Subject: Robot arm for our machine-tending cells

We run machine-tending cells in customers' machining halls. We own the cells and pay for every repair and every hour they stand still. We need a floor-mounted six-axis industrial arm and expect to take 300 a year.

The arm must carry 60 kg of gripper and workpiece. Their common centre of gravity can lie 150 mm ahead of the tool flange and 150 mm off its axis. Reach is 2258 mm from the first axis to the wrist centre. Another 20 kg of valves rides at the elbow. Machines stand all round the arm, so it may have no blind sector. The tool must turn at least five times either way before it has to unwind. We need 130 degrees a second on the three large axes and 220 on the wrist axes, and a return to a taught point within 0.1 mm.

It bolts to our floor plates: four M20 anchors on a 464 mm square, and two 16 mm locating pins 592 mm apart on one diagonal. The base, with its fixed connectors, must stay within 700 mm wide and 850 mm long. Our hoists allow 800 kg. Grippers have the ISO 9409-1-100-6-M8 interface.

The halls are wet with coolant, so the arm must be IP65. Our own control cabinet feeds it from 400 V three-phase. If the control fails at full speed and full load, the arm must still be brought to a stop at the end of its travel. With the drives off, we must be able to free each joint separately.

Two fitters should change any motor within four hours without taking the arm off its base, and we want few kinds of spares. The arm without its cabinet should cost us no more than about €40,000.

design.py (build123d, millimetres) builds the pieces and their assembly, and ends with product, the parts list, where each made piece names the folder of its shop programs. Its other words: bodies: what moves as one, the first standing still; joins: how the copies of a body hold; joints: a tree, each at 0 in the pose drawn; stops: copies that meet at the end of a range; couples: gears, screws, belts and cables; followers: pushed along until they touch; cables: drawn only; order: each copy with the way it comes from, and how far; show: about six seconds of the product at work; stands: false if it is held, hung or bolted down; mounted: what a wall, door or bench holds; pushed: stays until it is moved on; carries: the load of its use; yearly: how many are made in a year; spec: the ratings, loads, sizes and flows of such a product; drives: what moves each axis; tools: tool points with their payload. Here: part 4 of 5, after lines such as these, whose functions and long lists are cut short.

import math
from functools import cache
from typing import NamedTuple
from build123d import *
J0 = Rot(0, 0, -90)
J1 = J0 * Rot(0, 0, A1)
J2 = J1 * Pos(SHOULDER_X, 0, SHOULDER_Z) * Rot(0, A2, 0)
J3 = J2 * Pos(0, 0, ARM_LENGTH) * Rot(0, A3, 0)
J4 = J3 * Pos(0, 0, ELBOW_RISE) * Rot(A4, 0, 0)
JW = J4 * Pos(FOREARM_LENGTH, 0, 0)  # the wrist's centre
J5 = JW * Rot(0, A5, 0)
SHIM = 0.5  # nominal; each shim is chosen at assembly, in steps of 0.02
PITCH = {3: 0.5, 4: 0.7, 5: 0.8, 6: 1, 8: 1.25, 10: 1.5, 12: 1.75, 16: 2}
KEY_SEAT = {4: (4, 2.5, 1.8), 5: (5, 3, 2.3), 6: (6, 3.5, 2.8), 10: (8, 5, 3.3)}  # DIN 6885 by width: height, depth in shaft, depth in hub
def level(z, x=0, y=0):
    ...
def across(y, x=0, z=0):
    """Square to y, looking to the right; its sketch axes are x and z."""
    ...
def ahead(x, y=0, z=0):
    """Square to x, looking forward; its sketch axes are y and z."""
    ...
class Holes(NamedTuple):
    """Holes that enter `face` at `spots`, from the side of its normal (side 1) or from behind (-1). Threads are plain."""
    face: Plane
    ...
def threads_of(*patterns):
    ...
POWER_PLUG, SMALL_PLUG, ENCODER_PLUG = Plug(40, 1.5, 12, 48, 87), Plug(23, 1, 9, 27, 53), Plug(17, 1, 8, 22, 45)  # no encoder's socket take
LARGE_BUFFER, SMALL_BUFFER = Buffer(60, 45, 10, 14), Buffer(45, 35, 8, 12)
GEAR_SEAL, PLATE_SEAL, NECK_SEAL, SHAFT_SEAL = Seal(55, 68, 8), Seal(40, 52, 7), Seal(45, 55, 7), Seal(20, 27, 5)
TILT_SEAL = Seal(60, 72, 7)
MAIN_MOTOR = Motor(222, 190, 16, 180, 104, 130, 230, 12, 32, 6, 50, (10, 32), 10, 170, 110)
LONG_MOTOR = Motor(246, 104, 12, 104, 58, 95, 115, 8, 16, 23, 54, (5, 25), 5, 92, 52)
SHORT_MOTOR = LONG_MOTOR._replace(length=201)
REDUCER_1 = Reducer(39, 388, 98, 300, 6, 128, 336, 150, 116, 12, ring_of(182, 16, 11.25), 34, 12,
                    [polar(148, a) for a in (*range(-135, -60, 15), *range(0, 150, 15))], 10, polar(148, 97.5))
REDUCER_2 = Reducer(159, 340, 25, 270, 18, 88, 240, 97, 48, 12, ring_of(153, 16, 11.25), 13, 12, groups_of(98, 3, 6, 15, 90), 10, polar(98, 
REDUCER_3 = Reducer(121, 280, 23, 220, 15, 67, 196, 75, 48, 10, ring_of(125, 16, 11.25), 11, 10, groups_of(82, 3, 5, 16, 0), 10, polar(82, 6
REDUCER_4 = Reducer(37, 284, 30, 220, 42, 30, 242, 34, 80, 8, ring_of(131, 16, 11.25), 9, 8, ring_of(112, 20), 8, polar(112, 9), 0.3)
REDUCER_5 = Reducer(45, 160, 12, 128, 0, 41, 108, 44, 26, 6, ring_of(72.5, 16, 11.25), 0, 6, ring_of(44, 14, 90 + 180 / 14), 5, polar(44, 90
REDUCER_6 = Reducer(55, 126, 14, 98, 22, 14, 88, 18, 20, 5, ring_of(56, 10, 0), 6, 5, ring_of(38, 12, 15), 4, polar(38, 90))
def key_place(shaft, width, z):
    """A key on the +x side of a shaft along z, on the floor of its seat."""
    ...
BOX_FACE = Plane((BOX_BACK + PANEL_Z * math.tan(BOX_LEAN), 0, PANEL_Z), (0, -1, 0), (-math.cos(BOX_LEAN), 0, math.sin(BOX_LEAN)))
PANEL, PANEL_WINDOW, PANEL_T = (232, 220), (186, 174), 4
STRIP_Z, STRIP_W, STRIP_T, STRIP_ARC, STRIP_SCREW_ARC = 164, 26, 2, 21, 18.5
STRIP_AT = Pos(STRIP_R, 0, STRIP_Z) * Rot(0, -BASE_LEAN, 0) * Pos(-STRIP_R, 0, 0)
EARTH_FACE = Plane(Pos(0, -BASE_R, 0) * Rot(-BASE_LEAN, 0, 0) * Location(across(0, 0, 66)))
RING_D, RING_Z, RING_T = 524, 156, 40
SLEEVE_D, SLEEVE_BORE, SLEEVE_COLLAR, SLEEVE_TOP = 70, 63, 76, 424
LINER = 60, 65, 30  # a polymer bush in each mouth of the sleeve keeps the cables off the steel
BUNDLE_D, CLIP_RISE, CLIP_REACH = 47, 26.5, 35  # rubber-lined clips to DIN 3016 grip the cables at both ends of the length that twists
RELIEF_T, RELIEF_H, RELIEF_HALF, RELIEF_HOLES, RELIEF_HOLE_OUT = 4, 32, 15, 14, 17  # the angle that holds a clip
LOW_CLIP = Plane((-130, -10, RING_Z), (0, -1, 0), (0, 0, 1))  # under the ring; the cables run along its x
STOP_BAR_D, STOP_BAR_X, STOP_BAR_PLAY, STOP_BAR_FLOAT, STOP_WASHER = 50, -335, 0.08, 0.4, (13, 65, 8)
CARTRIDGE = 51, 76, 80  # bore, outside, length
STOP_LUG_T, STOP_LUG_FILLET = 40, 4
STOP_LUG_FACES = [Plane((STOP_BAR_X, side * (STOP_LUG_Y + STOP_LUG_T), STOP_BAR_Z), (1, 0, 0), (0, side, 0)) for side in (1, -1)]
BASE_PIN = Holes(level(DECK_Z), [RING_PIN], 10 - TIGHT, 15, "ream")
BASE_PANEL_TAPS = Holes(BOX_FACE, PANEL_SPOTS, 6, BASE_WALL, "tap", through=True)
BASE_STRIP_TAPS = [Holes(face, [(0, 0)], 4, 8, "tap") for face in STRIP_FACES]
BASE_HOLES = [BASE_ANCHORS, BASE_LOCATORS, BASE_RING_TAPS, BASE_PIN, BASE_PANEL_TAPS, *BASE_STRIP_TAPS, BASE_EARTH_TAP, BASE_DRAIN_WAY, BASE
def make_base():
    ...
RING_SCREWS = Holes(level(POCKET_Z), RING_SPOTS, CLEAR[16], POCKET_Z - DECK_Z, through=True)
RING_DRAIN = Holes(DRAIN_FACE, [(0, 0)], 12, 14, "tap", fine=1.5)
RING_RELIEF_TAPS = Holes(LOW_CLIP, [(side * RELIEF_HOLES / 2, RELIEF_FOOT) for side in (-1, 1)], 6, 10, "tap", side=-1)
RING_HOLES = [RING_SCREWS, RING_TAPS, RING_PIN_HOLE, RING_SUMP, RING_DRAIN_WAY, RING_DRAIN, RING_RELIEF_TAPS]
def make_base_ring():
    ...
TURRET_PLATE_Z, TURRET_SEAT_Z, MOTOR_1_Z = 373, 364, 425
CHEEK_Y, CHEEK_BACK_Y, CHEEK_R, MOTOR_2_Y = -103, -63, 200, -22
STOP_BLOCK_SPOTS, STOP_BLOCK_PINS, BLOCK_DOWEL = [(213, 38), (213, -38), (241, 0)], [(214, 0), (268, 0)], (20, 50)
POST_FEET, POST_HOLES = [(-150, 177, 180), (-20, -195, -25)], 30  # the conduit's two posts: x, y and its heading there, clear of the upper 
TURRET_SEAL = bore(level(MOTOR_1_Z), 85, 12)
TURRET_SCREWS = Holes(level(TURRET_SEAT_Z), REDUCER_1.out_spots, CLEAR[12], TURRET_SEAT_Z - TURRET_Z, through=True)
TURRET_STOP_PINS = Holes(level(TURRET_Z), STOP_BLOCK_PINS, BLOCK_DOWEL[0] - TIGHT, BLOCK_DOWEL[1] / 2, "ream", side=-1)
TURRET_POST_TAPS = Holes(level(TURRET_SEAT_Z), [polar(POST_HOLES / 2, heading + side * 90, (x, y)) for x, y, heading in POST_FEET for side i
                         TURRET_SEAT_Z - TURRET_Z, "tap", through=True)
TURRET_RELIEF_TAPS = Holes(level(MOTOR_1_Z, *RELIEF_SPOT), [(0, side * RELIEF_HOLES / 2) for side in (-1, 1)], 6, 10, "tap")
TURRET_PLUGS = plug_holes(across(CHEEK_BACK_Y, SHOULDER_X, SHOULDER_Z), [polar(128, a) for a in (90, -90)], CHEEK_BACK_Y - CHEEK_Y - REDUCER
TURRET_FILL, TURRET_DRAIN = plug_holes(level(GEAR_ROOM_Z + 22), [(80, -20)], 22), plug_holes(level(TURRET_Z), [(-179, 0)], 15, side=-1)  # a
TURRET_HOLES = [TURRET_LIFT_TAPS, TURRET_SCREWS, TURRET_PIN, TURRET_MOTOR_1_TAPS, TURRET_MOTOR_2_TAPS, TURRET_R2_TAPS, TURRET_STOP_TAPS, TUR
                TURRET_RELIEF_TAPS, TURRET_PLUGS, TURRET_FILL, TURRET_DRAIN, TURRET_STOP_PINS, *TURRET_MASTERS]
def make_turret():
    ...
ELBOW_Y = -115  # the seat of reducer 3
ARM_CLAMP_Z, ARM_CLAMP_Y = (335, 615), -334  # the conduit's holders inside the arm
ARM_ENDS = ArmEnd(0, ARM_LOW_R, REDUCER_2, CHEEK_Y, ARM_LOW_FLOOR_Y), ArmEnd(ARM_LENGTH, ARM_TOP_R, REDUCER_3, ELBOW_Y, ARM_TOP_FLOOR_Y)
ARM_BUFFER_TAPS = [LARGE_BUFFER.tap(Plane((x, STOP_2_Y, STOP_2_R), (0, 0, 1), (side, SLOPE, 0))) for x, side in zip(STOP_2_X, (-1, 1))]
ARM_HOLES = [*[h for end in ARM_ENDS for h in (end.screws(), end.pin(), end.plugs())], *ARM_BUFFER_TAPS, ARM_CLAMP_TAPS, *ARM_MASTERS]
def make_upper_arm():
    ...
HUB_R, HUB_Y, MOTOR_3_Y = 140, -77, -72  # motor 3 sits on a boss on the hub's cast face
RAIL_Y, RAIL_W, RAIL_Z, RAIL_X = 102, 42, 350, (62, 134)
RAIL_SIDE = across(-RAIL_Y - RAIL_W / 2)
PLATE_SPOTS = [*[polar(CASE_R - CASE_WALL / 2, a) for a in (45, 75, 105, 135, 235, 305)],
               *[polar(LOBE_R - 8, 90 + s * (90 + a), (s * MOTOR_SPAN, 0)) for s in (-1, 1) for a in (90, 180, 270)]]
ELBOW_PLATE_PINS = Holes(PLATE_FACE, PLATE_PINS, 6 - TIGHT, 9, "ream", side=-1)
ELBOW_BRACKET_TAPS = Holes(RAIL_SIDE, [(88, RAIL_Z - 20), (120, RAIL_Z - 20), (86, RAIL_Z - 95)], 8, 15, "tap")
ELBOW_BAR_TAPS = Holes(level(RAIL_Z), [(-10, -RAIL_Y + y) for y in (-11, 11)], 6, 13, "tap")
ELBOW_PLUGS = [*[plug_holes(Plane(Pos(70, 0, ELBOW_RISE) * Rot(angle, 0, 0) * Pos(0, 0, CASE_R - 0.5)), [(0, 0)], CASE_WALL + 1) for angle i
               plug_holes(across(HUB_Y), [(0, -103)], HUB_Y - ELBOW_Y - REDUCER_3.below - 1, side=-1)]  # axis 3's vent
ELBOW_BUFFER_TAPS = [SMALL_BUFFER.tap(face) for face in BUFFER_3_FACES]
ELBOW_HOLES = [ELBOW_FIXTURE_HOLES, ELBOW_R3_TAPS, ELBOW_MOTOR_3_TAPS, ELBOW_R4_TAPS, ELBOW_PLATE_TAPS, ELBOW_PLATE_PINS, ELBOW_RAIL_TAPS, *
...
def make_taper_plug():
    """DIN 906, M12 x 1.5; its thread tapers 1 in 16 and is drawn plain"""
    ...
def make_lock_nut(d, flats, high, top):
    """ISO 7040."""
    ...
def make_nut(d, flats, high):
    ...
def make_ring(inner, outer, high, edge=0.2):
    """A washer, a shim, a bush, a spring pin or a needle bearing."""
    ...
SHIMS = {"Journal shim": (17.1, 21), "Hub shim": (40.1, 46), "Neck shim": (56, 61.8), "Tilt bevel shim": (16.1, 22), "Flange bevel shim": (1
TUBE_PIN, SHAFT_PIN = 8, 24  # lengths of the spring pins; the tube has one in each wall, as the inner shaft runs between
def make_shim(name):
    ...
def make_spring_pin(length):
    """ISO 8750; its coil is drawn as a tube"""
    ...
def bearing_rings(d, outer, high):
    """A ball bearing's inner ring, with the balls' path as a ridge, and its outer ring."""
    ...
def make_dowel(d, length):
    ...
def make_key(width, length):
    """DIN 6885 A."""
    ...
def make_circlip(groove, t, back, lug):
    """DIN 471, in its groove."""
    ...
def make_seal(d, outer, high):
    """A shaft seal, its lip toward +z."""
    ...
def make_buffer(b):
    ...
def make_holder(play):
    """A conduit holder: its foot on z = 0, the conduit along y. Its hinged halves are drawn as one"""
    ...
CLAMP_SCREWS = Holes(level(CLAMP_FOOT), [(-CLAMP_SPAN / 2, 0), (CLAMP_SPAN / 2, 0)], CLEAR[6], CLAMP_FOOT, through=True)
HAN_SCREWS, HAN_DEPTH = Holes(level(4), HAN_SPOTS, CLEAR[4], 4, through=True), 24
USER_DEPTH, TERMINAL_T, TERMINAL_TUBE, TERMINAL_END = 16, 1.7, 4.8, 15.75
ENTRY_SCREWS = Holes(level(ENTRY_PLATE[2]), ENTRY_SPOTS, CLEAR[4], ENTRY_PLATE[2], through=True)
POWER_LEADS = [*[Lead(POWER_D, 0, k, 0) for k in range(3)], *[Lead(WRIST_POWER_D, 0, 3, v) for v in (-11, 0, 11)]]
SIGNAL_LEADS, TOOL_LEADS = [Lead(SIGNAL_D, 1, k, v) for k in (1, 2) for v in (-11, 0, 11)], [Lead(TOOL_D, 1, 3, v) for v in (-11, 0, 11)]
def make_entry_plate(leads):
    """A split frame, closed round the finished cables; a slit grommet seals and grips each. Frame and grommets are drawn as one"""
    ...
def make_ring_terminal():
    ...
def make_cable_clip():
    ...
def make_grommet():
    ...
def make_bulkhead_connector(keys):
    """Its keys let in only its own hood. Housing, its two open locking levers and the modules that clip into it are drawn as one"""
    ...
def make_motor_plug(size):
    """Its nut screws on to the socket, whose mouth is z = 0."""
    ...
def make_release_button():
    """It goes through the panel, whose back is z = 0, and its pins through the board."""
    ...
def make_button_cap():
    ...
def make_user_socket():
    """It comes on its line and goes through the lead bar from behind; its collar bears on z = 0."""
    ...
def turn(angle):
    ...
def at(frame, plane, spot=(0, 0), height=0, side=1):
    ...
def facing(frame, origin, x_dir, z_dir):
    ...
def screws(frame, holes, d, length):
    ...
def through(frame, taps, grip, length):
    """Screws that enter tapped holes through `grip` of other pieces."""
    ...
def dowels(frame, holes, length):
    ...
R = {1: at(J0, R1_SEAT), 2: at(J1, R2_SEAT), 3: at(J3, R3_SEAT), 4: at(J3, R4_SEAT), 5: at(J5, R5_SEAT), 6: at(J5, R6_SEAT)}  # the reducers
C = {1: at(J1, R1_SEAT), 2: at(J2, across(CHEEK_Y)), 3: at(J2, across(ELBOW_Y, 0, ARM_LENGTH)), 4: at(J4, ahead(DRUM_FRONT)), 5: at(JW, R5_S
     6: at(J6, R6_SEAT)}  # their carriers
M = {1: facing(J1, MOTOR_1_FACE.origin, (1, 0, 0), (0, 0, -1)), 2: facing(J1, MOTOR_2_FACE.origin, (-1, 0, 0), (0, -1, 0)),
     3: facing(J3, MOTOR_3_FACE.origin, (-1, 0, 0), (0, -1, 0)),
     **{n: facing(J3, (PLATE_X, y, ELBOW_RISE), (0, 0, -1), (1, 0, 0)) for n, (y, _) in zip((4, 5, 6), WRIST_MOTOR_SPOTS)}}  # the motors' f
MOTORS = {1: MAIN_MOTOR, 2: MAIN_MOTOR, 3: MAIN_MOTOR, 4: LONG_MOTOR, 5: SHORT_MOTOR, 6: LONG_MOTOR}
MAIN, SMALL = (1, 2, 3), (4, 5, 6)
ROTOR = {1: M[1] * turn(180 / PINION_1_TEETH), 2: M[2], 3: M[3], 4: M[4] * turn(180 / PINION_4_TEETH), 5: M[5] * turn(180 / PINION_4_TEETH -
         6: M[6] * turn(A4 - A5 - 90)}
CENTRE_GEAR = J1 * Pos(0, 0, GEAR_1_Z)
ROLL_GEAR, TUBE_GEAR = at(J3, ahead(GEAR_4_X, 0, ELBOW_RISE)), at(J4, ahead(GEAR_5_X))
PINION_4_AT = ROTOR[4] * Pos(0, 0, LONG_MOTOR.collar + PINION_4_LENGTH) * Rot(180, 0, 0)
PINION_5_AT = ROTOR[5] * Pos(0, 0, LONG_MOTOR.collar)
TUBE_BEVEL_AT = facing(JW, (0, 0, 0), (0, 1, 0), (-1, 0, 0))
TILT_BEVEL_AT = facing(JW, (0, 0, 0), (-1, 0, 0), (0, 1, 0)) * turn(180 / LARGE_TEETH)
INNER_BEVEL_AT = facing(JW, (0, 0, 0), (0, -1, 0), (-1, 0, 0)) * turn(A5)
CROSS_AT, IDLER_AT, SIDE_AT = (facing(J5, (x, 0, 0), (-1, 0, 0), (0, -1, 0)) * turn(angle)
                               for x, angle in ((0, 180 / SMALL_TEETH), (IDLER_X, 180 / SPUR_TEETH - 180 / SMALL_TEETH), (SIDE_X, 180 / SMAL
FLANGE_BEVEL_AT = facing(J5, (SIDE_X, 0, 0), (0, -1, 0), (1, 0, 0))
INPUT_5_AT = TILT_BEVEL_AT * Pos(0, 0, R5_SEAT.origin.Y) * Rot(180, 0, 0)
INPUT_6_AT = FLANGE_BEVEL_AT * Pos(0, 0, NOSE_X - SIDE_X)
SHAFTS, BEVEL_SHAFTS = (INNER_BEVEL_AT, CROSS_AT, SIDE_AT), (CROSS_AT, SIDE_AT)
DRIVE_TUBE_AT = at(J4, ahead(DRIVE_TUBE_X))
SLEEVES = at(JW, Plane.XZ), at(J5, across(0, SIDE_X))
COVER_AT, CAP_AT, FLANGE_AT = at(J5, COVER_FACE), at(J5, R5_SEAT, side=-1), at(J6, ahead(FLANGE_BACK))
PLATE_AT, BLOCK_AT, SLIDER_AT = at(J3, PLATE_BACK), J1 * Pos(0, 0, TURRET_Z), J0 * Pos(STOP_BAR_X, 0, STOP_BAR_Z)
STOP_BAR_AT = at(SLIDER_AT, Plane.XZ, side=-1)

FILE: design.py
CARTRIDGES = [at(J0, face, height=-STOP_LUG_T, side=-1) for face in STOP_LUG_FACES]
TUB_AT = at(J0, BOX_FACE)
PANEL_AT, ENTRIES = at(TUB_AT, TUB_FACE), [at(TUB_AT, TUB_BACK, (0, v), side=-1) for v in ENTRY_V]
EARTH_AT, TERMINAL_AT = at(J0, EARTH_FACE), at(PANEL_AT, Plane.XY, EARTH_SPOT, side=-1) * turn(90)
RELIEFS = at(J1, ahead(CLIP_RISE, CLIP_REACH, MOTOR_1_Z)), facing(at(J0, LOW_CLIP), (0, CLIP_RISE, 0), (1, 0, 0), (0, 1, 0))
CLIPS = J1 * Pos(0, 0, MOTOR_1_Z + RELIEF_H), at(at(J0, LOW_CLIP), ahead(0, 0, -RELIEF_H - CLIP_REACH))
LINERS = [J0 * Pos(0, 0, z) for z in (RING_Z, SLEEVE_TOP - LINER[2])]
HANS = [PANEL_AT * Pos(0, v, PANEL_T) for v in HAN_V]
BOARD_AT = PANEL_AT * Pos(0, BOARD_V, -STANDOFF_H) * Rot(180, 0, 0)
BUTTONS = [BOARD_AT * Pos(*spot, -STANDOFF_H) for spot in BUTTON_SPOTS]
POSTS = [facing(J1 * Pos(x, y, TURRET_SEAT_Z) * turn(heading), (POST_HOLE_OUT + POST_T, 0, 0), (0, -1, 0), (-1, 0, 0)) for x, y, heading in POST_FEET]
BRACKET_AT, STAY_AT, BAR_AT = at(J3, across(BRACKET_Y)), at(J3, RAIL_SIDE), at(J3, level(RAIL_Z))
CLAMPS = [*[facing(post, (POST_REACH, POST_H, -POST_HOLE_OUT), (1, 0, 0), (0, 1, 0)) for post in POSTS],
          *[at(J2, across(ARM_CLAMP_Y, 0, z), side=-1) for z in ARM_CLAMP_Z],
          facing(BRACKET_AT, (*BRACKET_CLAMP, BRACKET_T), (0, 1, 0), (0, 0, 1))]
CLAMP_NUTS = [CLAMPS[k] * Pos(*spot, -t) * Rot(180, 0, 0) for k, t in ((0, POST_T), (1, POST_T), (4, BRACKET_T)) for spot in CLAMP_SCREWS.spots]
USER_SOCKETS = [at(J3, ahead(BAR_X[1] + BAR_T), (y, RAIL_Z - USER_OUT)) for y in USER_Y]
BUFFERS = [J2 * holes.places()[0] for holes in ARM_BUFFER_TAPS]
ELBOW_BUFFERS = [J3 * holes.places()[0] for holes in ELBOW_BUFFER_TAPS]
OILED = {"ring": (J0, [RING_DRAIN]), "turret": (J1, [TURRET_FILL, TURRET_DRAIN]), "gear case": (J3, ELBOW_PLUGS[:2]), "forearm": (J4, [FOREARM_TELL_TALE])}
GREASED = {"cheek": (J1, [TURRET_PLUGS]), "arm": (J2, [end.plugs() for end in ARM_ENDS]), "elbow": (J3, ELBOW_PLUGS[2:]), "wrist": (JW, [WRIST_PLUG]),
           "tilt": (J5, TILT_PLUGS), "cover": (COVER_AT, [COVER_PLUGS]), "cap": (CAP_AT, [CAP_PLUGS])}
PLUGS = {name: [(where, frame * head) for where, (frame, patterns) in rooms.items() for holes in patterns for head in holes.heads()]
         for name, rooms in (("Oil plug", OILED), ("Grease plug", GREASED))}
SOCKETS = {n: [(M[n] * mouth, plug) for mouth, plug in MOTORS[n].sockets()] for n in M}
GROMMET_AT = at(J3, ahead(BRACKET_BACK - BRACKET_R - BRACKET_T), (BRACKET_Y - BRACKET_T - GROMMET_OUT, BRACKET_CLAMP[1]))
NUTS = [*CLAMP_NUTS, *[at(relief, level(-2), (0, RELIEF_H), side=-1) for relief in RELIEFS]]
PINION_ENDS = [ROTOR[n] * Pos(0, 0, LONG_MOTOR.collar + PINION_4_LENGTH) for n in (4, 5)]
PINION_1_END = ROTOR[1] * Pos(0, 0, MAIN_MOTOR.collar + PINION_1_LENGTH)
TILT_BEVEL_END_AT, FLANGE_BEVEL_END_AT = TILT_BEVEL_AT * Pos(0, 0, LARGE_FRONT) * Rot(180, 0, 0), FLANGE_BEVEL_AT * Pos(0, 0, SMALL_FRONT) * Rot(180, 0, 0)
JOURNALS = [(shaft, BEARING_Z[0], rear) for shaft, rear in zip(SHAFTS, (INPUT_BEARING_Z, BEARING_Z[1], BEARING_Z[1]))]
SHAFT_BEARINGS = [shaft * Pos(0, 0, z) for shaft, *pair in JOURNALS for z in pair]
TUBE_PINS = [TUBE_GEAR * Pos(0, 0, GEAR_5_PIN_HOLE.face.origin.Z) * Rot(0, side * 90, 0) * Pos(0, 0, DRIVE_TUBE.d / 2 - 0.2 - TUBE_PIN) for side in (1, -1)]
GEAR_BEARINGS = [TUBE_GEAR * Pos(0, 0, z) for z in GEAR_5_BEARINGS]
SEAL_CARRIER_AT = TUBE_BEVEL_AT * Pos(0, 0, NECK_STEP_X)
NECK_BEARINGS = [TUBE_BEVEL_AT * Pos(0, 0, z) for z in (FRONT_BEARING_X, REAR_BEARING_X)]

if __name__ == "__main__":
    main_motor = [make(MAIN_MOTOR)
                  for make in (make_motor_housing, make_motor_stator, make_motor_brake, make_motor_encoder, make_motor_rotor, make_motor_balls)]
    long_motor = [make(LONG_MOTOR)
                  for make in (make_motor_housing, make_motor_stator, make_motor_brake, make_motor_encoder, make_motor_rotor, make_motor_balls)]
    short_motor = [make(SHORT_MOTOR)
                   for make in (make_motor_housing, make_motor_stator, make_motor_brake, make_motor_encoder, make_motor_rotor, make_motor_balls)]
    balls = lambda n: [M[n] * Pos(0, 0, z) for z in motor_layout(MOTORS[n])[-1]]
    reducer_ring = lambda n, z=0, side=-1: R[n] * o_ring_place(z, REDUCER_RINGS[n][1], side) * make_o_ring(*REDUCER_RINGS[n])
    carrier_ring = lambda n: C[n] * o_ring_place(REDUCERS[n].face, CARRIER_RINGS[n][1], 1) * make_o_ring(*CARRIER_RINGS[n])
    pinion, bevel_shaft, sleeve, spur, post = make_wrist_pinion(), make_bevel_shaft(), make_bearing_sleeve(), make_spur_gear(), make_conduit_post()
    taper_plug = make_taper_plug()
    buffer, elbow_buffer, relief, cable_clip = make_buffer(LARGE_BUFFER), make_buffer(SMALL_BUFFER), make_relief_angle(), make_cable_clip()
    button, button_cap, button_nut, wrist_screw = make_release_button(), make_button_cap(), make_nut(BUTTON_D, 14, 2), make_wrist_screw()
    clamp = make_holder(1)
    guide = make_holder(4)
    user_socket = make_user_socket()
    power_plug, small_plug, encoder_plug = (make_motor_plug(size) for size in (POWER_PLUG, SMALL_PLUG, ENCODER_PLUG))
    main_ring, wrist_ring = make_o_ring(*MAIN_RING), make_o_ring(*WRIST_RING)
    journal_clip, end_clip = make_circlip(SHAFT_GROOVES[0], 1, 2.3, 3.8), make_circlip(SHAFT_GROOVES[1], 1, 2.2, 3.7)
    nut, socket_nut, standoff = make_lock_nut(6, 10, 5.2, 7), make_nut(USER_THREAD, 30, 3.5), make_nut(3, 5.5, STANDOFF_H)
    ring_6903, ring_6808, ring_6908, ring_6812 = ([*bearing_rings(*size)] for size in ((17, 30, 7), (40, 52, 7), (40, 62, 12), (60, 78, 10)))

    assembly = Compound(children=[
        J0 * make_base(),  # Base-1
        J0 * make_base_ring(),  # Base ring-1
        *dowels(J0, BASE_PIN, 24),  # Ring dowel
        *screws(J0, RING_SCREWS, 16, 40),  # Ring screw
        EARTH_AT * make_ring(13, 20.5, 1),  # Earth washer-1
        EARTH_AT * Pos(0, 0, 1) * make_screw(12, 16),  # Earth screw-1
        J0 * STRIP_AT * make_zero_strip(),  # Zero strip-1
        *[s for taps in BASE_STRIP_TAPS for s in through(J0, taps, STRIP_T, 8)],  # Strip screw
        J0 * Pos(0, 0, RING_Z) * make_cable_sleeve(),  # Cable sleeve-1
        *[p * make_ring(LINER[0], LINER[1] + 0.08, LINER[2], 1) for p in LINERS],  # Sleeve liner
        TUB_AT * make_terminal_box(),  # Terminal box-1
        ENTRIES[0] * make_entry_plate(POWER_LEADS),  # Entry plate-1
        ENTRIES[1] * make_entry_plate([*SIGNAL_LEADS, *TOOL_LEADS]),  # Signal entry plate-1
        *[s for p in ENTRIES for s in screws(p, ENTRY_SCREWS, 4, 20)],  # Entry screw
        PANEL_AT * Pos(0, 0, -GASKET_GROOVE[1]) * make_gasket(),  # Gasket-1
        PANEL_AT * make_connector_plate(),  # Connector plate-1
        *through(TUB_AT, TUB_PANEL_TAPS, PANEL_T, 10),  # Box screw
        *through(J0, BASE_PANEL_TAPS, TUB_FLANGE_T + PANEL_T, 25),  # Panel screw
        PANEL_AT * Pos(*EARTH_SPOT, PANEL_T) * make_screw(5, 16),  # Earth stud-1
        TERMINAL_AT * make_ring_terminal(),  # Earth terminal-1
        TERMINAL_AT * Pos(0, 0, TERMINAL_T) * make_lock_nut(5, 8, 4.7, 6.2),  # Earth nut-1
        HANS[0] * make_bulkhead_connector([0]),  # Bulkhead connector-1
        HANS[1] * make_bulkhead_connector([-24, 24]),  # Signal connector-1
        *[s for p in HANS for s in screws(p, HAN_SCREWS, 4, 8)],  # Connector screw
        *[BOARD_AT * Pos(*spot, -STANDOFF_H) * standoff for spot in BOARD_SPOTS],  # Standoff
        *[PANEL_AT * Pos(x, y + BOARD_V, PANEL_T) * make_screw(3, 8) for x, y in BOARD_SPOTS],  # Standoff screw
        *[p * button for p in BUTTONS],  # Release button
        *[p * button_cap for p in BUTTONS],  # Button cap
        *[p * button_nut for p in BUTTONS],  # Button nut
        BOARD_AT * make_brake_board(),  # Brake board-1
        *[BOARD_AT * Pos(*spot, BOARD_T) * make_screw(3, 8) for spot in BOARD_SPOTS],  # Board screw
        SLIDER_AT * make_stop_slider(),  # Stop slider-1
        STOP_BAR_AT * make_stop_bar(),  # Stop bar-1
        *[p * make_ring(*CARTRIDGE, 1) for p in CARTRIDGES],  # Crash cartridge
        *[STOP_BAR_AT * taps.places()[0] * make_ring(*STOP_WASHER, 0.5) for taps in STOP_BAR_TAPS],  # Stop washer
        *[s for taps in STOP_BAR_TAPS for s in through(STOP_BAR_AT, taps, STOP_WASHER[2], 30)],  # Stop screw

        R[1] * make_reducer_case(1, 342),  # Reducer 1 case-1
        C[1] * make_reducer_carrier(1),  # Reducer 1 carrier-1
        C[1] * make_hollow_input_1(),  # Reducer 1 input-1
        reducer_ring(1),  # Reducer 1 O-ring-1
        carrier_ring(1),  # Carrier 1 O-ring-1
        *screws(R[1], REDUCER_1.case_holes(), 12, 80),  # Reducer 1 screw
        CENTRE_GEAR * make_centre_gear(),  # Centre gear-1
        *screws(CENTRE_GEAR, GEAR_1_SCREWS, 6, 35),  # Centre gear screw
        J1 * make_turret(),  # Turret-1
        *screws(J1, TURRET_SCREWS, 12, 40),  # Turret screw
        *[C[n] * REDUCERS[n].pin_place() * make_dowel(10, 24) for n in MAIN],  # Carrier dowel
        at(J1, TURRET_SEAL.face, height=8, side=-1) * make_seal(SLEEVE_D, TURRET_SEAL.d, 8),  # Sleeve seal-1
        ROTOR[1] * Pos(0, 0, MAIN_MOTOR.collar) * make_turret_pinion(),  # Turret pinion-1
        PINION_1_END * make_ring(10.5, 40, 3),  # Turret pinion washer-1
        PINION_1_END * Pos(0, 0, 3) * make_screw(10, 25),  # Turret pinion screw-1
        BLOCK_AT * make_stop_block(),  # Stop block-1
        *dowels(J1, TURRET_STOP_PINS, BLOCK_DOWEL[1]),  # Block dowel
        *screws(BLOCK_AT, BLOCK_SCREWS, 12, 60),  # Block screw
        *[p * post for p in POSTS],  # Conduit post
        *through(J1, TURRET_POST_TAPS, POST_T, 20),  # Post screw
        *[p * relief for p in RELIEFS],  # Relief angle
        *[s for frame, taps in ((J1, TURRET_RELIEF_TAPS), (J0, RING_RELIEF_TAPS)) for s in through(frame, taps, RELIEF_T, 12)],  # Angle screw
        *[p * cable_clip for p in CLIPS],  # Cable clip
        *[p * Pos(0, RELIEF_H, RELIEF_T) * make_screw(6, 16) for p in RELIEFS],  # Clip screw

        R[2] * make_reducer_case(2, REDUCER_2.body),  # Reducer 2 case-1
        C[2] * make_reducer_carrier(2),  # Reducer 2 carrier-1
        R[2] * turn(180) * make_socket_input(REDUCER_2, CHEEK_Y - MOTOR_2_Y),  # Reducer 2 input-1
        reducer_ring(2),  # Reducer 2 O-ring-1
        carrier_ring(2),  # Carrier 2 O-ring-1
        *screws(R[2], REDUCER_2.case_holes(), 12, 30),  # Reducer 2 screw
        J2 * make_upper_arm(),  # Upper arm-1
        *screws(J2, ARM_ENDS[0].screws(), 12, 45),  # Shoulder screw
        *screws(J2, ARM_ENDS[1].screws(), 10, 40),  # Elbow screw

        R[3] * make_reducer_case(3, REDUCER_3.body),  # Reducer 3 case-1
        C[3] * make_reducer_carrier(3),  # Reducer 3 carrier-1
        R[3] * turn(180) * make_socket_input(REDUCER_3, ELBOW_Y - MOTOR_3_Y),  # Reducer 3 input-1
        reducer_ring(3),  # Reducer 3 O-ring-1
        carrier_ring(3),  # Carrier 3 O-ring-1
        *screws(R[3], REDUCER_3.case_holes(), 10, 35),  # Reducer 3 screw
        J3 * make_elbow_housing(),  # Elbow housing-1
        R[4] * make_reducer_case(4, 0),  # Reducer 4 case-1
        C[4] * make_reducer_carrier(4),  # Reducer 4 carrier-1
        R[4] * make_hollow_input_4(),  # Reducer 4 input-1
        reducer_ring(4),  # Reducer 4 O-ring-1
        carrier_ring(4),  # Carrier 4 O-ring-1
        *screws(R[4], REDUCER_4.case_holes(), 8, 35),  # Reducer 4 screw
        ROLL_GEAR * make_roll_gear(),  # Roll gear-1
        *screws(ROLL_GEAR, GEAR_4_SCREWS, 5, 30),  # Roll gear screw
        ROLL_GEAR * o_ring_place(GEAR_4_FACE, INPUT_4_RING[1], -1) * make_o_ring(*INPUT_4_RING),  # Input O-ring-1
        at(ROLL_GEAR, level(GEAR_4_SEAL), side=-1) * make_seal(*GEAR_SEAL),  # Gear seal-1
        TUBE_GEAR * make_tube_gear(),  # Tube gear-1
        *[p * ring_6808[0] for p in GEAR_BEARINGS],  # Gear bearing inner ring
        *[p * ring_6808[1] for p in GEAR_BEARINGS],  # Gear bearing outer ring
        PLATE_AT * make_motor_plate(),  # Motor plate-1
        at(PLATE_AT, PLATE_SEAL_SEAT.face, height=-PLATE_SEAL.high) * make_seal(*PLATE_SEAL),  # Plate seal-1
        *dowels(J3, ELBOW_PLATE_PINS, 18),  # Plate dowel
        *screws(PLATE_AT, PLATE_SCREWS, 5, 25),  # Plate screw
        *[p * pinion for p in (PINION_4_AT, PINION_5_AT)],  # Wrist pinion
        *[p * make_ring(5.3, 22, 2) for p in (*PINION_ENDS, TILT_BEVEL_END_AT)],  # End washer
        *[p * Pos(0, 0, 2) * make_screw(5, 25) for p in PINION_ENDS],  # Wrist pinion screw
        BRACKET_AT * make_elbow_bracket(),  # Elbow bracket-1
        GROMMET_AT * make_grommet(),  # Grommet-1
        STAY_AT * make_stay(),  # Stay-1
        *through(J3, ELBOW_BRACKET_TAPS, STAY_T, 20),  # Stay screw
        *through(BRACKET_AT, BRACKET_TAPS, STAY_T, 14),  # Bracket screw
        BAR_AT * make_lead_bar(),  # Lead bar-1
        *through(J3, ELBOW_BAR_TAPS, BAR_T, 16),  # Bar screw
        USER_SOCKETS[0] * user_socket,  # Bus socket-1
        *[p * user_socket for p in USER_SOCKETS[1:]],  # Tool socket
        *[p * Pos(0, 0, BAR_T) * socket_nut for p in USER_SOCKETS],  # Socket nut

        *[M[n] * main_motor[0] for n in MAIN],  # Main motor housing
        *[M[n] * main_motor[1] for n in MAIN],  # Main motor stator
        *[M[n] * main_motor[2] for n in MAIN],  # Main motor brake
        *[M[n] * main_motor[3] for n in MAIN],  # Main motor encoder
        *[ROTOR[n] * main_motor[4] for n in MAIN],  # Main motor rotor
        *[p * main_motor[5] for n in MAIN for p in balls(n)],  # Main motor balls
        *[M[n] * long_motor[0] for n in (4, 6)],  # Long motor housing
        *[M[n] * long_motor[1] for n in (4, 6)],  # Long motor stator
        *[M[n] * long_motor[2] for n in (4, 6)],  # Long motor brake
        *[M[n] * long_motor[3] for n in (4, 6)],  # Long motor encoder
        *[ROTOR[n] * long_motor[4] for n in (4, 6)],  # Long motor rotor
        *[p * long_motor[5] for n in (4, 6) for p in balls(n)],  # Long motor balls
        M[5] * short_motor[0],  # Short motor housing-1
        M[5] * short_motor[1],  # Short motor stator-1
        M[5] * short_motor[2],  # Short motor brake-1
        M[5] * short_motor[3],  # Short motor encoder-1
        ROTOR[5] * short_motor[4],  # Short motor rotor-1
        *[p * short_motor[5] for p in balls(5)],  # Short motor balls
        *[ROTOR[n] * MAIN_MOTOR.key_place() * make_key(*MAIN_MOTOR.key) for n in MAIN],  # Main motor key
        *[ROTOR[n] * LONG_MOTOR.key_place() * make_key(*LONG_MOTOR.key) for n in SMALL],  # Wrist motor key
        *[M[n] * o_ring_place(0, MAIN_RING[1], 1) * main_ring for n in MAIN],  # Main motor O-ring
        *[M[n] * o_ring_place(0, WRIST_RING[1], 1) * wrist_ring for n in SMALL],  # Wrist motor O-ring
        *[s for n in MAIN for s in screws(M[n], MAIN_MOTOR.holes(), 12, 35)],  # Main motor screw
        *[s for n in SMALL for s in screws(M[n], LONG_MOTOR.holes(), 8, 25)],  # Wrist motor screw
        *[M[n] * Pos(0, 0, INPUT_SCREW_Z) * make_screw(10, 40) for n in (2, 3)],  # Input screw
        *[p * power_plug for n in M for p, plug in SOCKETS[n] if plug is POWER_PLUG],  # Power plug
        *[p * small_plug for n in M for p, plug in SOCKETS[n] if plug is SMALL_PLUG],  # Motor plug
        *[p * encoder_plug for n in M for p, plug in SOCKETS[n] if plug is ENCODER_PLUG],  # Encoder plug

        J4 * make_forearm(),  # Forearm-1
        *screws(J4, FOREARM_ROOT_SCREWS, 8, 35),  # Forearm screw
        *dowels(J4, FOREARM_PINS[0], 20),  # Forearm dowel
        DRIVE_TUBE_AT * make_drive_tube(),  # Drive tube-1
        *[p * make_spring_pin(TUBE_PIN) for p in TUBE_PINS],  # Tube pin

        INNER_BEVEL_AT * Pos(0, 0, INNER_SHAFT_Z) * make_inner_shaft(),  # Inner shaft-1
        at(INNER_BEVEL_AT, ahead(-SHAFT_PIN / 2, 0, INPUT_PIN_HOLE.face.origin.Z)) * make_spring_pin(SHAFT_PIN),  # Shaft pin-1
        TUBE_BEVEL_AT * key_place(HUB_D, HUB_KEY[0], TUBE_KEY_Z) * make_key(*HUB_KEY),  # Hub key-1
        JW * make_wrist_body(),  # Wrist body-1
        at(JW, ahead(-NECK_LENGTH)) * o_ring_place(0, NECK_RING[1], -1) * make_o_ring(*NECK_RING),  # Neck O-ring-1
        *[JW * head * wrist_screw for head in WRIST_TIP_TAPS.places(COLLAR_T + WRIST_WASHER[1])],  # Wrist screw
        *dowels(JW, WRIST_TIP_PIN, 16),  # Wrist dowel
        TUBE_BEVEL_AT * make_tube_bevel(),  # Tube bevel-1
        SEAL_CARRIER_AT * make_seal_carrier(),  # Seal carrier-1
        SEAL_CARRIER_AT * Pos(0, 0, SEAL_CARRIER_GROOVE.z + SEAL_CARRIER_GROOVE.width / 2) * make_o_ring(*CARRIER_RING),  # Seal carrier O-ring-1
        at(SEAL_CARRIER_AT, level(NECK_SEAL_SEAT), side=-1) * make_seal(*NECK_SEAL),  # Neck seal-1
        at(TUBE_BEVEL_AT, level(SHAFT_SEAL_Z), side=-1) * make_seal(*SHAFT_SEAL),  # Shaft seal-1
        INNER_BEVEL_AT * Pos(0, 0, SEAL_TRACK_Z) * make_ring(JOURNAL_D, SHAFT_SEAL.d, SEAL_TRACK_LENGTH, 0.5),  # Seal track-1
        *[p * ring_6908[0] for p in NECK_BEARINGS],  # Neck bearing inner ring
        *[p * ring_6908[1] for p in NECK_BEARINGS],  # Neck bearing outer ring
        NECK_BEARINGS[0] * Pos(0, 0, 12) * make_inner_spacer(),  # Inner spacer-1
        NECK_BEARINGS[0] * Pos(0, 0, 12) * make_outer_spacer(),  # Outer spacer-1
        *[TUBE_BEVEL_AT * Pos(0, 0, z) * make_shim("Hub shim") for z in (FRONT_BEARING_X - SHIM, REAR_BEARING_X + 12)],  # Hub shim
        NECK_BEARINGS[1] * Pos(0, 0, 12) * make_shim("Neck shim"),  # Neck shim-1
        NECK_BEARINGS[1] * Pos(0, 0, 12 + SHIM) * make_circlip(HUB_GROOVE, 1.75, 4.4, 6),  # Hub circlip-1
        INNER_BEVEL_AT * make_input_bevel(),  # Input bevel-1
        *[p * bevel_shaft for p in BEVEL_SHAFTS],  # Bevel shaft
        *[p * ring_6903[0] for p in SHAFT_BEARINGS],  # Shaft bearing inner ring
        *[p * ring_6903[1] for p in SHAFT_BEARINGS],  # Shaft bearing outer ring
        *[p * Pos(0, 0, z) * make_shim("Journal shim") for p, front, rear in JOURNALS for z in (front - SHIM, rear + 7)],  # Journal shim
        *[p * Pos(0, 0, rear + 7 + SHIM) * journal_clip for p, _, rear in JOURNALS],  # Journal circlip
        *[p * key_place(SHAFT_END_D, SHAFT_KEY[0], SHOULDER_END_Z + SPUR_W / 2) * make_key(*SHAFT_KEY) for p in BEVEL_SHAFTS],  # Shaft key
        *[p * sleeve for p in SLEEVES],  # Bearing sleeve
        *[s for p in SLEEVES for s in screws(p, SLEEVE_SCREWS, 4, 25)],  # Sleeve screw
        *[p * Pos(0, 0, SHOULDER_END_Z) * spur for p in BEVEL_SHAFTS],  # Spur gear
        *[p * Pos(0, 0, SHAFT_GROOVES[1].z) * end_clip for p in BEVEL_SHAFTS],  # Spur circlip

        J5 * make_tilt_housing(),  # Tilt housing-1
        at(J5, COVER_FACE, height=-10) * ring_6812[0],  # Tilt bearing inner ring-1
        at(J5, COVER_FACE, height=-10) * ring_6812[1],  # Tilt bearing outer ring-1
        at(J5, TILT_SEAL_BORE.face) * make_seal(*TILT_SEAL),  # Tilt seal-1
        R[5] * make_reducer_case(5, 0),  # Reducer 5 case-1
        C[5] * make_reducer_carrier(5),  # Reducer 5 carrier-1
        INPUT_5_AT * make_keyed_input_5(),  # Reducer 5 input-1
        *[reducer_ring(5, z, side) for z, side in ((0, -1), (REDUCER_5.flange_t, 1))],  # Reducer 5 O-ring
        carrier_ring(5),  # Carrier 5 O-ring-1
        C[5] * REDUCER_5.pin_place() * make_dowel(5, 14),  # Tilt dowel-1
        *screws(C[5], CARRIER_5_SCREWS, 6, 45),  # Carrier screw
        TILT_BEVEL_AT * make_tilt_bevel(),  # Tilt bevel-1
        TILT_BEVEL_AT * Pos(0, 0, TILT_BEVEL_END) * make_shim("Tilt bevel shim"),  # Tilt bevel shim-1
        INPUT_5_AT * INPUT_5_KEY * make_key(*TILT_KEY),  # Tilt bevel key-1
        TILT_BEVEL_END_AT * Pos(0, 0, 2) * make_screw(5, 12),  # Tilt bevel screw-1
        CAP_AT * make_wrist_cap(),  # Wrist cap-1
        *screws(CAP_AT, CAP_SCREWS, 6, 30),  # Cap screw
        COVER_AT * make_gear_cover(),  # Gear cover-1
        *dowels(J5, TILT_COVER_PINS, 12),  # Cover dowel
        *screws(COVER_AT, COVER_SCREWS, 4, 14),  # Cover screw
        IDLER_AT * Pos(0, 0, SHOULDER_END_Z) * make_idler_gear(),  # Idler gear-1
        IDLER_AT * Pos(0, 0, SHOULDER_END_Z + 1) * make_ring(10.03, 14, 12),  # Needle bearing-1
        IDLER_AT * Pos(0, 0, SHOULDER_END_Z - IDLER_PLAY / 2) * make_idler_pin(),  # Idler pin-1
        R[6] * make_reducer_case(6, 0),  # Reducer 6 case-1
        C[6] * make_reducer_carrier(6),  # Reducer 6 carrier-1
        INPUT_6_AT * make_keyed_input_6(),  # Reducer 6 input-1
        reducer_ring(6),  # Reducer 6 O-ring-1
        *screws(R[6], REDUCER_6.case_holes(), 5, 16),  # Reducer 6 screw
        FLANGE_BEVEL_AT * make_flange_bevel(),  # Flange bevel-1
        FLANGE_BEVEL_AT * Pos(0, 0, FLANGE_BEVEL_END) * make_shim("Flange bevel shim"),  # Flange bevel shim-1
        INPUT_6_AT * INPUT_6_KEY * make_key(*FLANGE_KEY),  # Flange bevel key-1
        FLANGE_BEVEL_END_AT * make_ring(4.3, 16, 1.5),  # Flange bevel washer-1
        FLANGE_BEVEL_END_AT * Pos(0, 0, 1.5) * make_screw(4, 10),  # Flange bevel screw-1
        FLANGE_AT * make_tool_flange(),  # Tool flange-1
        C[6] * REDUCER_6.pin_place() * make_dowel(4, 10),  # Flange dowel-1
        *screws(FLANGE_AT, FLANGE_SCREWS, 5, 20),  # Flange screw

        *[p * buffer for p in BUFFERS],  # Buffer
        *[p * elbow_buffer for p in ELBOW_BUFFERS],  # Elbow buffer
        *[p * taper_plug for _, p in PLUGS["Oil plug"]],  # Oil plug
        *[p * taper_plug for _, p in PLUGS["Grease plug"]],  # Grease plug
        *[p * clamp for p in CLAMPS[::4]],  # Conduit clamp
        *[p * guide for p in CLAMPS[1:4]],  # Conduit guide
        *[s for p in (*CLAMPS[:2], CLAMPS[4]) for s in screws(p, CLAMP_SCREWS, 6, 25)],  # Holder screw
        *[s for p in CLAMPS[2:4] for s in screws(p, CLAMP_SCREWS, 6, 20)],  # Guide screw
        *[p * nut for p in NUTS],  # Nut
    ])


# ---------------------------------------------------------------- the product
def point(frame, *p):
    return [round(v, 3) for v in (frame * Pos(*p)).position]


def way(frame, *v):
    return [round(c, 6) for c in (frame * Pos(*v)).position - frame.position]


def each(name, first, last=None):
    """Copies 1 to `first`, or `first` to `last`."""
    return [f"{name}-{k}" for k in (range(first, last + 1) if last else range(1, first + 1))]


def made(material, finish, *holes):
    return {"material": material, "finish": finish, **({"threads": threads_of(*holes)} if threads_of(*holes) else {})}


def bought(name, material, finish, grams, threads=(), **more):
    return {"bought": name, "material": material, "finish": finish, "grams": grams, **({"threads": list(threads)} if threads else {}), **more}


def thread(male, d, pitch, z0, z1, where=Location()):
    return {"male": male, "d": d, "pitch": pitch, "from": point(where, 0, 0, z0), "to": point(where, 0, 0, z1)}


IRON = "ductile iron"
CAST_ALUMINIUM = "aluminium A356"  # the foundry delivers it in temper T6
GEAR_STEEL = "case-hardening steel 16MnCr5"
MILD_STEEL = "mild steel S235"
ALUMINIUM = "aluminium 6061-T6"
GREY, BLACK = "#d4d6d8 paint", "#1c1c1e paint"
MADE = {
    "Base": made(IRON, GREY, *BASE_HOLES), "Base ring": made("structural steel S355", GREY, *RING_HOLES), "Turret": made(IRON, GREY, *TURRET_HOLES),
    "Upper arm": made(IRON, GREY, *ARM_HOLES),
    "Elbow housing": made(CAST_ALUMINIUM, GREY, *ELBOW_HOLES), "Forearm": made(CAST_ALUMINIUM, GREY, FOREARM_TELL_TALE), "Wrist body": made(IRON, GREY, *WRIST_HOLES),
    "Tilt housing": made(IRON, GREY, *TILT_HOLES),
    "Motor plate": made(ALUMINIUM, GREY, PLATE_MOTOR_TAPS), "Wrist cap": made(ALUMINIUM, GREY, CAP_PLUGS), "Gear cover": made(ALUMINIUM, GREY, COVER_PLUGS),
    "Tool flange": made("alloy steel 42CrMo4", "blackened steel", FLANGE_TAPS),
    **{name: made(GEAR_STEEL, "ground steel")
       for name in ("Centre gear", "Turret pinion", "Wrist pinion", "Roll gear", "Tube gear", "Tube bevel", "Tilt bevel", "Bevel shaft", "Flange bevel",
                    "Spur gear", "Idler gear", "Idler pin")},
    **{name: made("structural steel S355", "bright steel") for name in ("Drive tube", "Inner shaft", "Inner spacer", "Outer spacer")},
    "Bearing sleeve": made("alloy steel 42CrMo4", "bright steel"), "Stop block": made("structural steel S355", BLACK),
    **{name: made("structural steel S355", "zinc steel") for name in ("Stop slider", "Cable sleeve")},
    "Terminal box": made(CAST_ALUMINIUM, "aluminium", TUB_TAPS, TUB_PANEL_TAPS),
    "Connector plate": made(MILD_STEEL, "zinc steel",
                            Holes(level(PANEL_T), [h[:2] for h in CONNECTOR_PLATE.holes if h[2] == CONNECTOR_PLATE.tap], 4, PANEL_T, "tap")),
                            **{name: made(MILD_STEEL, "zinc steel") for name in ("Lead bar", "Relief angle")},
    **{name: made(MILD_STEEL, BLACK) for name in ("Conduit post", "Stay")}, "Elbow bracket": made(MILD_STEEL, BLACK, BRACKET_TAPS),
    "Gasket": made("rubber NBR", "black rubber"), "Zero strip": made("aluminium 5052-H32", "aluminium"), "Brake board": made("FR4", "green plastic"),
    "Input bevel": made(GEAR_STEEL, "ground steel"), "Stop bar": made("alloy steel 42CrMo4", "zinc steel", *STOP_BAR_TAPS),
    "Seal carrier": made("structural steel S355", "bright steel"),
}
# Every screw is set with thread locker, which also seals the holes that go through a wall, and the heads on the panel.
# The joint faces of the motor plate, the gear cover and the bearing sleeves get flange sealant.
# The fast spur gears, of axis 1 and in the elbow's gear case, dip in synthetic EP gear oil, ISO VG 150, with air above it for its warming.
# The other rooms are filled with semi-fluid grease, NLGI 00, which flows back into the teeth; each is purged with its outlet open. The stop's bar is greased.
SCREWS = {
    "Ring screw": "M16x40", "Earth screw": "M12x16", "Strip screw": "M4x8", "Panel screw": "M6x25", "Earth stud": "M5x16", "Entry screw": "M4x20",
    "Connector screw": "M4x8", "Standoff screw": "M3x8", "Board screw": "M3x8", "Reducer 1 screw": "M12x80", "Centre gear screw": "M6x35",
    "Turret screw": "M12x40", "Turret pinion screw": "M10x25", "Block screw": "M12x60", "Post screw": "M8x20", "Angle screw": "M6x12", "Clip screw": "M6x16",
    "Reducer 2 screw": "M12x30", "Shoulder screw": "M12x45", "Elbow screw": "M10x40", "Reducer 3 screw": "M10x35", "Reducer 4 screw": "M8x35",
    "Roll gear screw": "M5x30", "Plate screw": "M5x25", "Wrist pinion screw": "M5x25", "Stay screw": "M8x20", "Bracket screw": "M6x14", "Bar screw": "M6x16",
    "Main motor screw": "M12x35", "Wrist motor screw": "M8x25", "Forearm screw": "M8x35", "Sleeve screw": "M4x25",
    "Carrier screw": "M6x45", "Tilt bevel screw": "M5x12", "Cap screw": "M6x30", "Cover screw": "M4x14", "Reducer 6 screw": "M5x16",
    "Flange bevel screw": "M4x10", "Flange screw": "M5x20", "Holder screw": "M6x25", "Guide screw": "M6x20", "Input screw": "M10x40",
    "Stop screw": "M12x30", "Box screw": "M4x10",
}
# Class 12.9, tightened to 129 N m (M12), 73 N m (M10) and 15 N m (M6); bright ones are zinc-flake coated.
# By friction alone the shoulder then holds 14.6 kN m and the elbow 7.0, against 8.7 and 4.7 in a brake stop.
STRONG_SCREWS = ("Reducer 1 screw", "Turret screw", "Reducer 2 screw", "Shoulder screw", "Elbow screw", "Reducer 3 screw", "Carrier screw", "Block screw",
                 "Stop screw")
BRIGHT_SCREWS = ("Earth screw", "Earth stud", "Strip screw", "Panel screw", "Shoulder screw", "Elbow screw", "Forearm screw", "Stay screw", "Bar screw", "Cover screw",
                 "Box screw", "Stop screw")
DOWELS = {"Ring dowel": "10x24", "Carrier dowel": "10x24", "Plate dowel": "6x18", "Forearm dowel": "8x20", "Wrist dowel": "6x16", "Tilt dowel": "5x14",
          "Cover dowel": "4x12", "Flange dowel": "4x10"}
KEYS = {"Main motor key": MAIN_MOTOR.key, "Wrist motor key": LONG_MOTOR.key, "Hub key": HUB_KEY, "Shaft key": SHAFT_KEY, "Tilt bevel key": TILT_KEY,
        "Flange bevel key": FLANGE_KEY}
O_RINGS = {"Main motor O-ring": MAIN_RING, "Wrist motor O-ring": WRIST_RING, "Neck O-ring": NECK_RING, "Input O-ring": INPUT_4_RING, "Seal carrier O-ring": CARRIER_RING,
           **{f"Reducer {n} O-ring": size for n, size in REDUCER_RINGS.items()}, **{f"Carrier {n} O-ring": size for n, size in CARRIER_RINGS.items()}}


def motor_pieces(name, m, rating, brake, grams):
    unit = f"AC servo motor {m.flange} flange, 400 V, {rating}, with 24 V spring brake {brake} N m, absolute encoder and winding thermistor"
    sockets = [thread(True, plug.d, plug.pitch, 0, -plug.thread, mouth) for mouth, plug in m.sockets()]
    parts = [("housing", "aluminium", BLACK, sockets), ("stator", "electrical steel", "copper", ()), ("brake", "steel", "blackened steel", ()),
             ("encoder", "aluminium", "green plastic", ()), ("rotor", "steel", "bright steel", m.end_hole().threads()),
             ("balls", "bearing steel", "ground steel", ())]
    return {f"{name} motor {part}": bought(unit, material, finish, g, threads) for (part, material, finish, threads), g in zip(parts, grams)}


def reducer_pieces(n, rating, grams, input_taps=None):
    r = REDUCERS[n]
    unit = f"cycloidal reducer {r.flange}, {r.ratio} to 1, {rating}, with output bearings and lip seals"
    return {f"Reducer {n} case": bought(unit, "alloy steel", GREY, grams[0]),
            f"Reducer {n} carrier": bought(unit, "alloy steel", "blackened steel" if n in (1, 6) else "grey steel", grams[1], () if n == 5
                                           else r.out_holes().threads()),
            f"Reducer {n} input": bought(unit, "alloy steel", "bright steel", grams[2], input_taps.threads() if input_taps else ())}


def bearing_pieces(name, unit, grams):
    return {f"{name} bearing {ring} ring": bought(unit, "bearing steel", "ground steel", g) for ring, g in zip(("inner", "outer"), grams)}


BUTTON = "momentary push button M12 x 1, flush, with bipolar lamp and solder pins, 36 V 2 A, IP65"
PIECES = {
    **{name: {"folder": name.lower().replace(" ", "_"), **entry} for name, entry in MADE.items()},
    **{name: {"bought": f"ISO4762 {size}" + (" 12.9" if name in STRONG_SCREWS else ""), "finish": "zinc steel" if name in BRIGHT_SCREWS else "blackened steel"}
       for name, size in SCREWS.items()},
    "Wrist screw": bought("socket head cap screw M6 x 30, class 10.9, with captive washer 12 x 1.6", "alloy steel", "zinc steel", 10,
                          [thread(True, 6, 1, -6, -30)]),
    "Block dowel": bought("hardened dowel pin ISO 8734, 20 x 50", "alloy steel", "ground steel", 121),
    **{name: bought(f"coiled spring pin ISO 8750, {SPRING_PIN} x {length}", "spring steel", "blackened spring steel", grams)
       for name, length, grams in (("Tube pin", TUBE_PIN, 0.8), ("Shaft pin", SHAFT_PIN, 2.4))},
    **{name: bought(f"precision shim ring {inner} x {outer} x {SHIM}", "spring steel", "bright steel", grams)
       for (name, (inner, outer)), grams in zip(SHIMS.items(), (0.5, 1.6, 2.1, 0.7, 0.5))},
    **{name: {"bought": f"ISO2338 {size}"} for name, size in DOWELS.items()},
    **{name: {"bought": f"parallel key DIN6885 A {w} x {KEY_SEAT[w][0]} x {length}, steel C45", "material": "steel C45", "finish": "bright steel"}
       for name, (w, length) in KEYS.items()},
    **{name: {"bought": f"ORING {d}x{cord}", "material": "rubber NBR"} for name, (d, cord) in O_RINGS.items()},
    **motor_pieces("Main", MAIN_MOTOR, "5 kW at 3000 rpm, 27 N m at standstill, 80 N m peak, 4000 rpm at most", 55, (6100, 7500, 3000, 250, 6900, 90)),
    **motor_pieces("Long", LONG_MOTOR, "1.4 kW at 3000 rpm, 4.5 N m, 13 N m peak, 4500 rpm at most", 9, (2400, 3000, 950, 100, 1900, 12)),
    **motor_pieces("Short", SHORT_MOTOR, "1.1 kW at 3000 rpm, 3.5 N m, 10 N m peak, 4500 rpm at most", 9, (2000, 2400, 800, 90, 1500, 12)),
    **reducer_pieces(1, "hollow, 3100 N m", (32000, 38000, 5500), INPUT_1_TAPS), **reducer_pieces(2, "3700 N m", (17000, 25000, 1700)),
    **reducer_pieces(3, "1570 N m", (9500, 14500, 900)),
    **reducer_pieces(4, "hollow, 490 N m", (6500, 9000, 3500), INPUT_4_TAPS), **reducer_pieces(5, "268 N m", (1800, 2200, 250), INPUT_5_TAP),
    **reducer_pieces(6, "122 N m", (950, 1100, 90), INPUT_6_TAP),
    **bearing_pieces("Shaft", "ball bearing 6903-2RS C3, 17 x 30 x 7", (6, 12)), **bearing_pieces("Gear", "ball bearing 6808-2RS C3, 40 x 52 x 7", (12, 21)),
    **bearing_pieces("Neck", "ball bearing 6908-2RS, 40 x 62 x 12", (40, 72)), **bearing_pieces("Tilt", "ball bearing 6812, 60 x 78 x 10", (38, 68)),
    "Needle bearing": bought("drawn cup needle bearing HK1012, 10 x 14 x 12", "bearing steel", "ground steel", 5),
    "Sleeve seal": bought("rotary shaft seal 70 x 85 x 8, type A, nbr", "rubber", "black rubber", 22),
    "Sleeve liner": bought("polymer sleeve bush 60 x 65 x 30", "POM", "black plastic", 21),
    **{name: bought("rotary shaft seal {} x {} x {}, type A, {}".format(*seal, compound), "rubber", "black rubber", grams)
       for name, seal, compound, grams in (("Gear seal", GEAR_SEAL, "fkm", 16), ("Plate seal", PLATE_SEAL, "fkm", 10), ("Neck seal", NECK_SEAL, "nbr", 8),
                                           ("Shaft seal", SHAFT_SEAL, "nbr", 2), ("Tilt seal", TILT_SEAL, "nbr", 12))},
    "Seal track": bought("hardened inner ring IR 17 x 20 x 16, ground without lead", "bearing steel", "ground steel", 10),
    "Hub circlip": bought("shaft circlip DIN 471 40 x 1.75, groove 37.5 x 1.85", "spring steel", "blackened spring steel", 6, flexible=True),
    "Journal circlip": bought("shaft circlip DIN 471 17 x 1, groove 16.2 x 1.1", "spring steel", "blackened spring steel", 0.9, flexible=True),
    "Spur circlip": bought("shaft circlip DIN 471 16 x 1, groove 15.2 x 1.1", "spring steel", "blackened spring steel", 0.8, flexible=True),
    "Turret pinion washer": bought("shaft end washer 10.5 x 40 x 3", "steel", "blackened steel", 27),
    "End washer": bought("shaft end washer 5.3 x 22 x 2", "steel", "blackened steel", 5.5),
    "Flange bevel washer": bought("shaft end washer 4.3 x 16 x 1.5", "steel", "blackened steel", 2.2),
    "Stop washer": bought("shaft end washer 13 x 65 x 8", "steel C45", "zinc steel", 200),
    "Crash cartridge": bought("crash element of wound aluminium honeycomb, sheathed, 51 x 76 x 80, 90 kN over 57 mm, 5130 J once", "aluminium", "aluminium", 109),
    **{name: bought("taper screw plug DIN906 M12x1.5, steel, hexagon socket 6", MILD_STEEL, "zinc steel", 7, [thread(True, 12, 1.5, 0, -10)]) for name in PLUGS},
    **{name: bought(f"crash buffer of co-polyester elastomer {b.d} x {b.h} with stud M{b.stud}, {joules} J once", "rubber", "black rubber", grams,
                    [thread(True, b.stud, PITCH[b.stud], 0, -b.stud_length)])
       for name, b, joules, grams in (("Buffer", LARGE_BUFFER, 3300, 164), ("Elbow buffer", SMALL_BUFFER, 1390, 73))},
    "Conduit clamp": bought("holder for corrugated conduit 56, with gripping insert", "PA6", "black plastic", 75),
    "Conduit guide": bought("holder for corrugated conduit 56, with sliding insert", "PA6", "black plastic", 72),
    "Cable clip": bought("rubber-lined pipe clip DIN 3016, 47 x 15", "steel", "zinc steel", 32),
    "Grommet": bought("split rubber grommet for a 54 mm hole, 54 x 48, 6 mm panel", "rubber EPDM", "black rubber", 13),
    **{name: bought(f"split cable entry frame 120 x 58 for a window 86 x 36, with slit grommets for {count} cables and moulded seal, IP65", "PA6", "black plastic", 80)
       for name, count in (("Entry plate", len(POWER_LEADS)), ("Signal entry plate", len(SIGNAL_LEADS) + len(TOOL_LEADS)))},
    "Earth terminal": bought("bare ring terminal 4 mm2, M5", "copper", "tin", 1.7), "Earth nut": {"bought": "ISO7040 M5"},
    "Earth washer": bought("serrated lock washer DIN 6798 A 13, 13 x 20.5 x 1", "spring steel", "zinc steel", 1.5),
    "Bulkhead connector": bought("heavy-duty connector 16B, bulkhead housing with two levers, one key and clip-in modules, 690 V 70 A", "aluminium", "grey paint", 280),
    "Signal connector": bought("heavy-duty connector 16B, bulkhead housing with two levers, two keys and clip-in shielded modules, 50 V 10 A", "aluminium", "grey paint", 280),
    **{name: bought(f"keyed round plug M{p.d} x {p.pitch}, {rating}", "zinc", "nickel", grams, [thread(False, p.d, p.pitch, -p.thread, 0)])
       for name, p, rating, grams in (("Power plug", POWER_PLUG, "630 V 70 A", 380), ("Motor plug", SMALL_PLUG, "630 V 28 A", 95),
                                      ("Encoder plug", ENCODER_PLUG, "12 poles, 60 V 3 A", 55))},
    "Release button": bought(BUTTON, "stainless steel", "bright steel", 9, [thread(True, BUTTON_D, 1, -PANEL_T, 8)]),
    "Button cap": bought(BUTTON, "PC", "white plastic", 0.3),
    "Button nut": bought("hex lock nut M12x1, 14 across flats, 2 high", "brass", "nickel", 1, [thread(False, BUTTON_D, 1, 0, 2)]),
    **{name: bought(f"keyed round panel socket M23, {poles}, rear mounting, thread M25 x 1.5", "zinc", finish, 60, [thread(True, USER_THREAD, 1.5, 0, BAR_T + 5)])
       for name, poles, finish in (("Tool socket", "12 poles, 24 V 7 A", "nickel"), ("Bus socket", "9 poles, shielded, 24 V 7 A", BLACK))},
    "Socket nut": bought("hex lock nut M25x1.5, 30 across flats, 3.5 high", "brass", "nickel", 8.5, [thread(False, USER_THREAD, 1.5, 0, 3.5)]),
    "Standoff": bought("hexagon standoff M3 x 20, tapped through", "brass", "nickel", 3.2, [thread(False, 3, 0.5, 0, STANDOFF_H)]),
    "Nut": {"bought": "ISO7040 M6"},
}

MOTOR_COPY = {1: ("Main", 1), 2: ("Main", 2), 3: ("Main", 3), 4: ("Long", 1), 5: ("Short", 1), 6: ("Long", 2)}


def motor_part(n, part):
    return "{} motor {part}-{}".format(*MOTOR_COPY[n], part=part)


def motor_balls(n):
    name, k = MOTOR_COPY[n]
    return each(f"{name} motor balls", 2 * k - 1, 2 * k)


def motor_fixed(n):
    return [motor_part(n, part) for part in ("housing", "stator", "brake", "encoder")] + motor_balls(n)[n in (5, 6):]


def motor_own(n, what, count=1):
    """The key, O-ring or screws of motor n."""
    k = (n - 1) % 3
    return each(f"{'Main' if n in MAIN else 'Wrist'} motor {what}", k * count + 1, (k + 1) * count)


def motor_plugs(n):
    return [f"Power plug-{n}" if n in MAIN else f"Motor plug-{n - 3}", f"Encoder plug-{n}"]


def motor_mounted(*numbers):
    return [copy for n in numbers for copy in (*motor_fixed(n), *motor_own(n, "O-ring"), *motor_own(n, "screw", 4), *motor_plugs(n))]


def rotor(n):
    return [motor_part(n, "rotor"), *motor_own(n, "key")]


def reducer(n):
    return [f"Reducer {n} {part}-1" for part in ("case", "carrier", "input")]


def case(n, screw_count):
    return [f"Reducer {n} case-1", f"Reducer {n} O-ring-1", *each(f"Reducer {n} screw", screw_count)]


def carrier(n):
    return [f"Reducer {n} carrier-1", f"Carrier {n} O-ring-1"]


def holder(k):
    """The conduit is gripped at its two ends, and slides in the three guides between."""
    piece, screw, pair = [("clamp-1", "Holder", 1), ("guide-1", "Holder", 2), ("guide-2", "Guide", 1), ("guide-3", "Guide", 2), ("clamp-2", "Holder", 3)][k - 1]
    return [f"Conduit {piece}", *each(f"{screw} screw", 2 * pair - 1, 2 * pair)]


def bearing(name, k):
    return [f"{name} bearing inner ring-{k}", f"{name} bearing outer ring-{k}"]


def journal(k):
    """What turns with the input bevel (1), the cross shaft (2) or the side shaft (3)."""
    return [*each("Shaft bearing inner ring", 2 * k - 1, 2 * k), *each("Journal shim", 2 * k - 1, 2 * k), f"Journal circlip-{k}"]


def bevel_copy(k):
    return "Input bevel-1" if k == 1 else f"Bevel shaft-{k - 1}"


def spur_shaft(k):
    return [f"{name}-{k}" for name in ("Bevel shaft", "Shaft key", "Spur gear", "Spur circlip")] + journal(k + 1)


def plugs(*places):
    return [f"{name}-{k}" for name, copies in PLUGS.items() for k, (where, _) in enumerate(copies, 1) if where in places]


TURRET_SCREW_COUNT, CARRIER_SCREW_COUNT, CAP_SCREW_COUNT = len(REDUCER_1.out_spots), len(REDUCER_5.out_spots), len(REDUCER_5.case_spots)
BODIES = {
    "base": ["Base-1"],
    "slider": ["Stop slider-1"],
    "turret": ["Turret-1", *carrier(1), "Carrier dowel-1", *each("Turret screw", TURRET_SCREW_COUNT), "Sleeve seal-1", "Stop block-1", *each("Block screw", 3),
               *each("Block dowel", 2), *each("Conduit post", 2), *each("Post screw", 4),
               *holder(1), *holder(2), *each("Nut", 4), "Relief angle-1", *each("Angle screw", 2), "Cable clip-1", "Clip screw-1", "Nut-7", *case(2, 16),
               *plugs("cheek", "turret"), *motor_mounted(1, 2)],
    "centre gear": ["Centre gear-1", "Reducer 1 input-1", *each("Centre gear screw", 6)],
    "rotor 1": [*rotor(1), "Turret pinion-1", "Turret pinion washer-1", "Turret pinion screw-1"],
    "upper arm": ["Upper arm-1", *carrier(2), *carrier(3), *each("Carrier dowel", 2, 3), *each("Shoulder screw", 18), *each("Elbow screw", 15),
                  *each("Buffer", 2), *plugs("arm"), *holder(3), *holder(4)],

    "rotor 2": [*rotor(2), "Reducer 2 input-1", "Input screw-1"],
    "elbow": ["Elbow housing-1", *case(3, 16), *case(4, 16), "Motor plate-1", *each("Plate dowel", 2), *each("Plate screw", len(PLATE_SPOTS)),
              "Gear bearing outer ring-1", "Plate seal-1", *motor_mounted(3, 4, 5, 6), *each("Elbow buffer", 2), *plugs("gear case", "elbow"),
              "Elbow bracket-1", "Grommet-1", "Stay-1", *each("Stay screw", 3), *each("Bracket screw", 2), *holder(5), *each("Nut", 5, 6), "Lead bar-1",
              *each("Bar screw", 2), "Bus socket-1", *each("Tool socket", 2), *each("Socket nut", 3)],
    "rotor 3": [*rotor(3), "Reducer 3 input-1", "Input screw-2"],
    "roll gear": ["Roll gear-1", "Reducer 4 input-1", *each("Roll gear screw", 6), "Gear bearing outer ring-2", "Gear seal-1", "Input O-ring-1"],
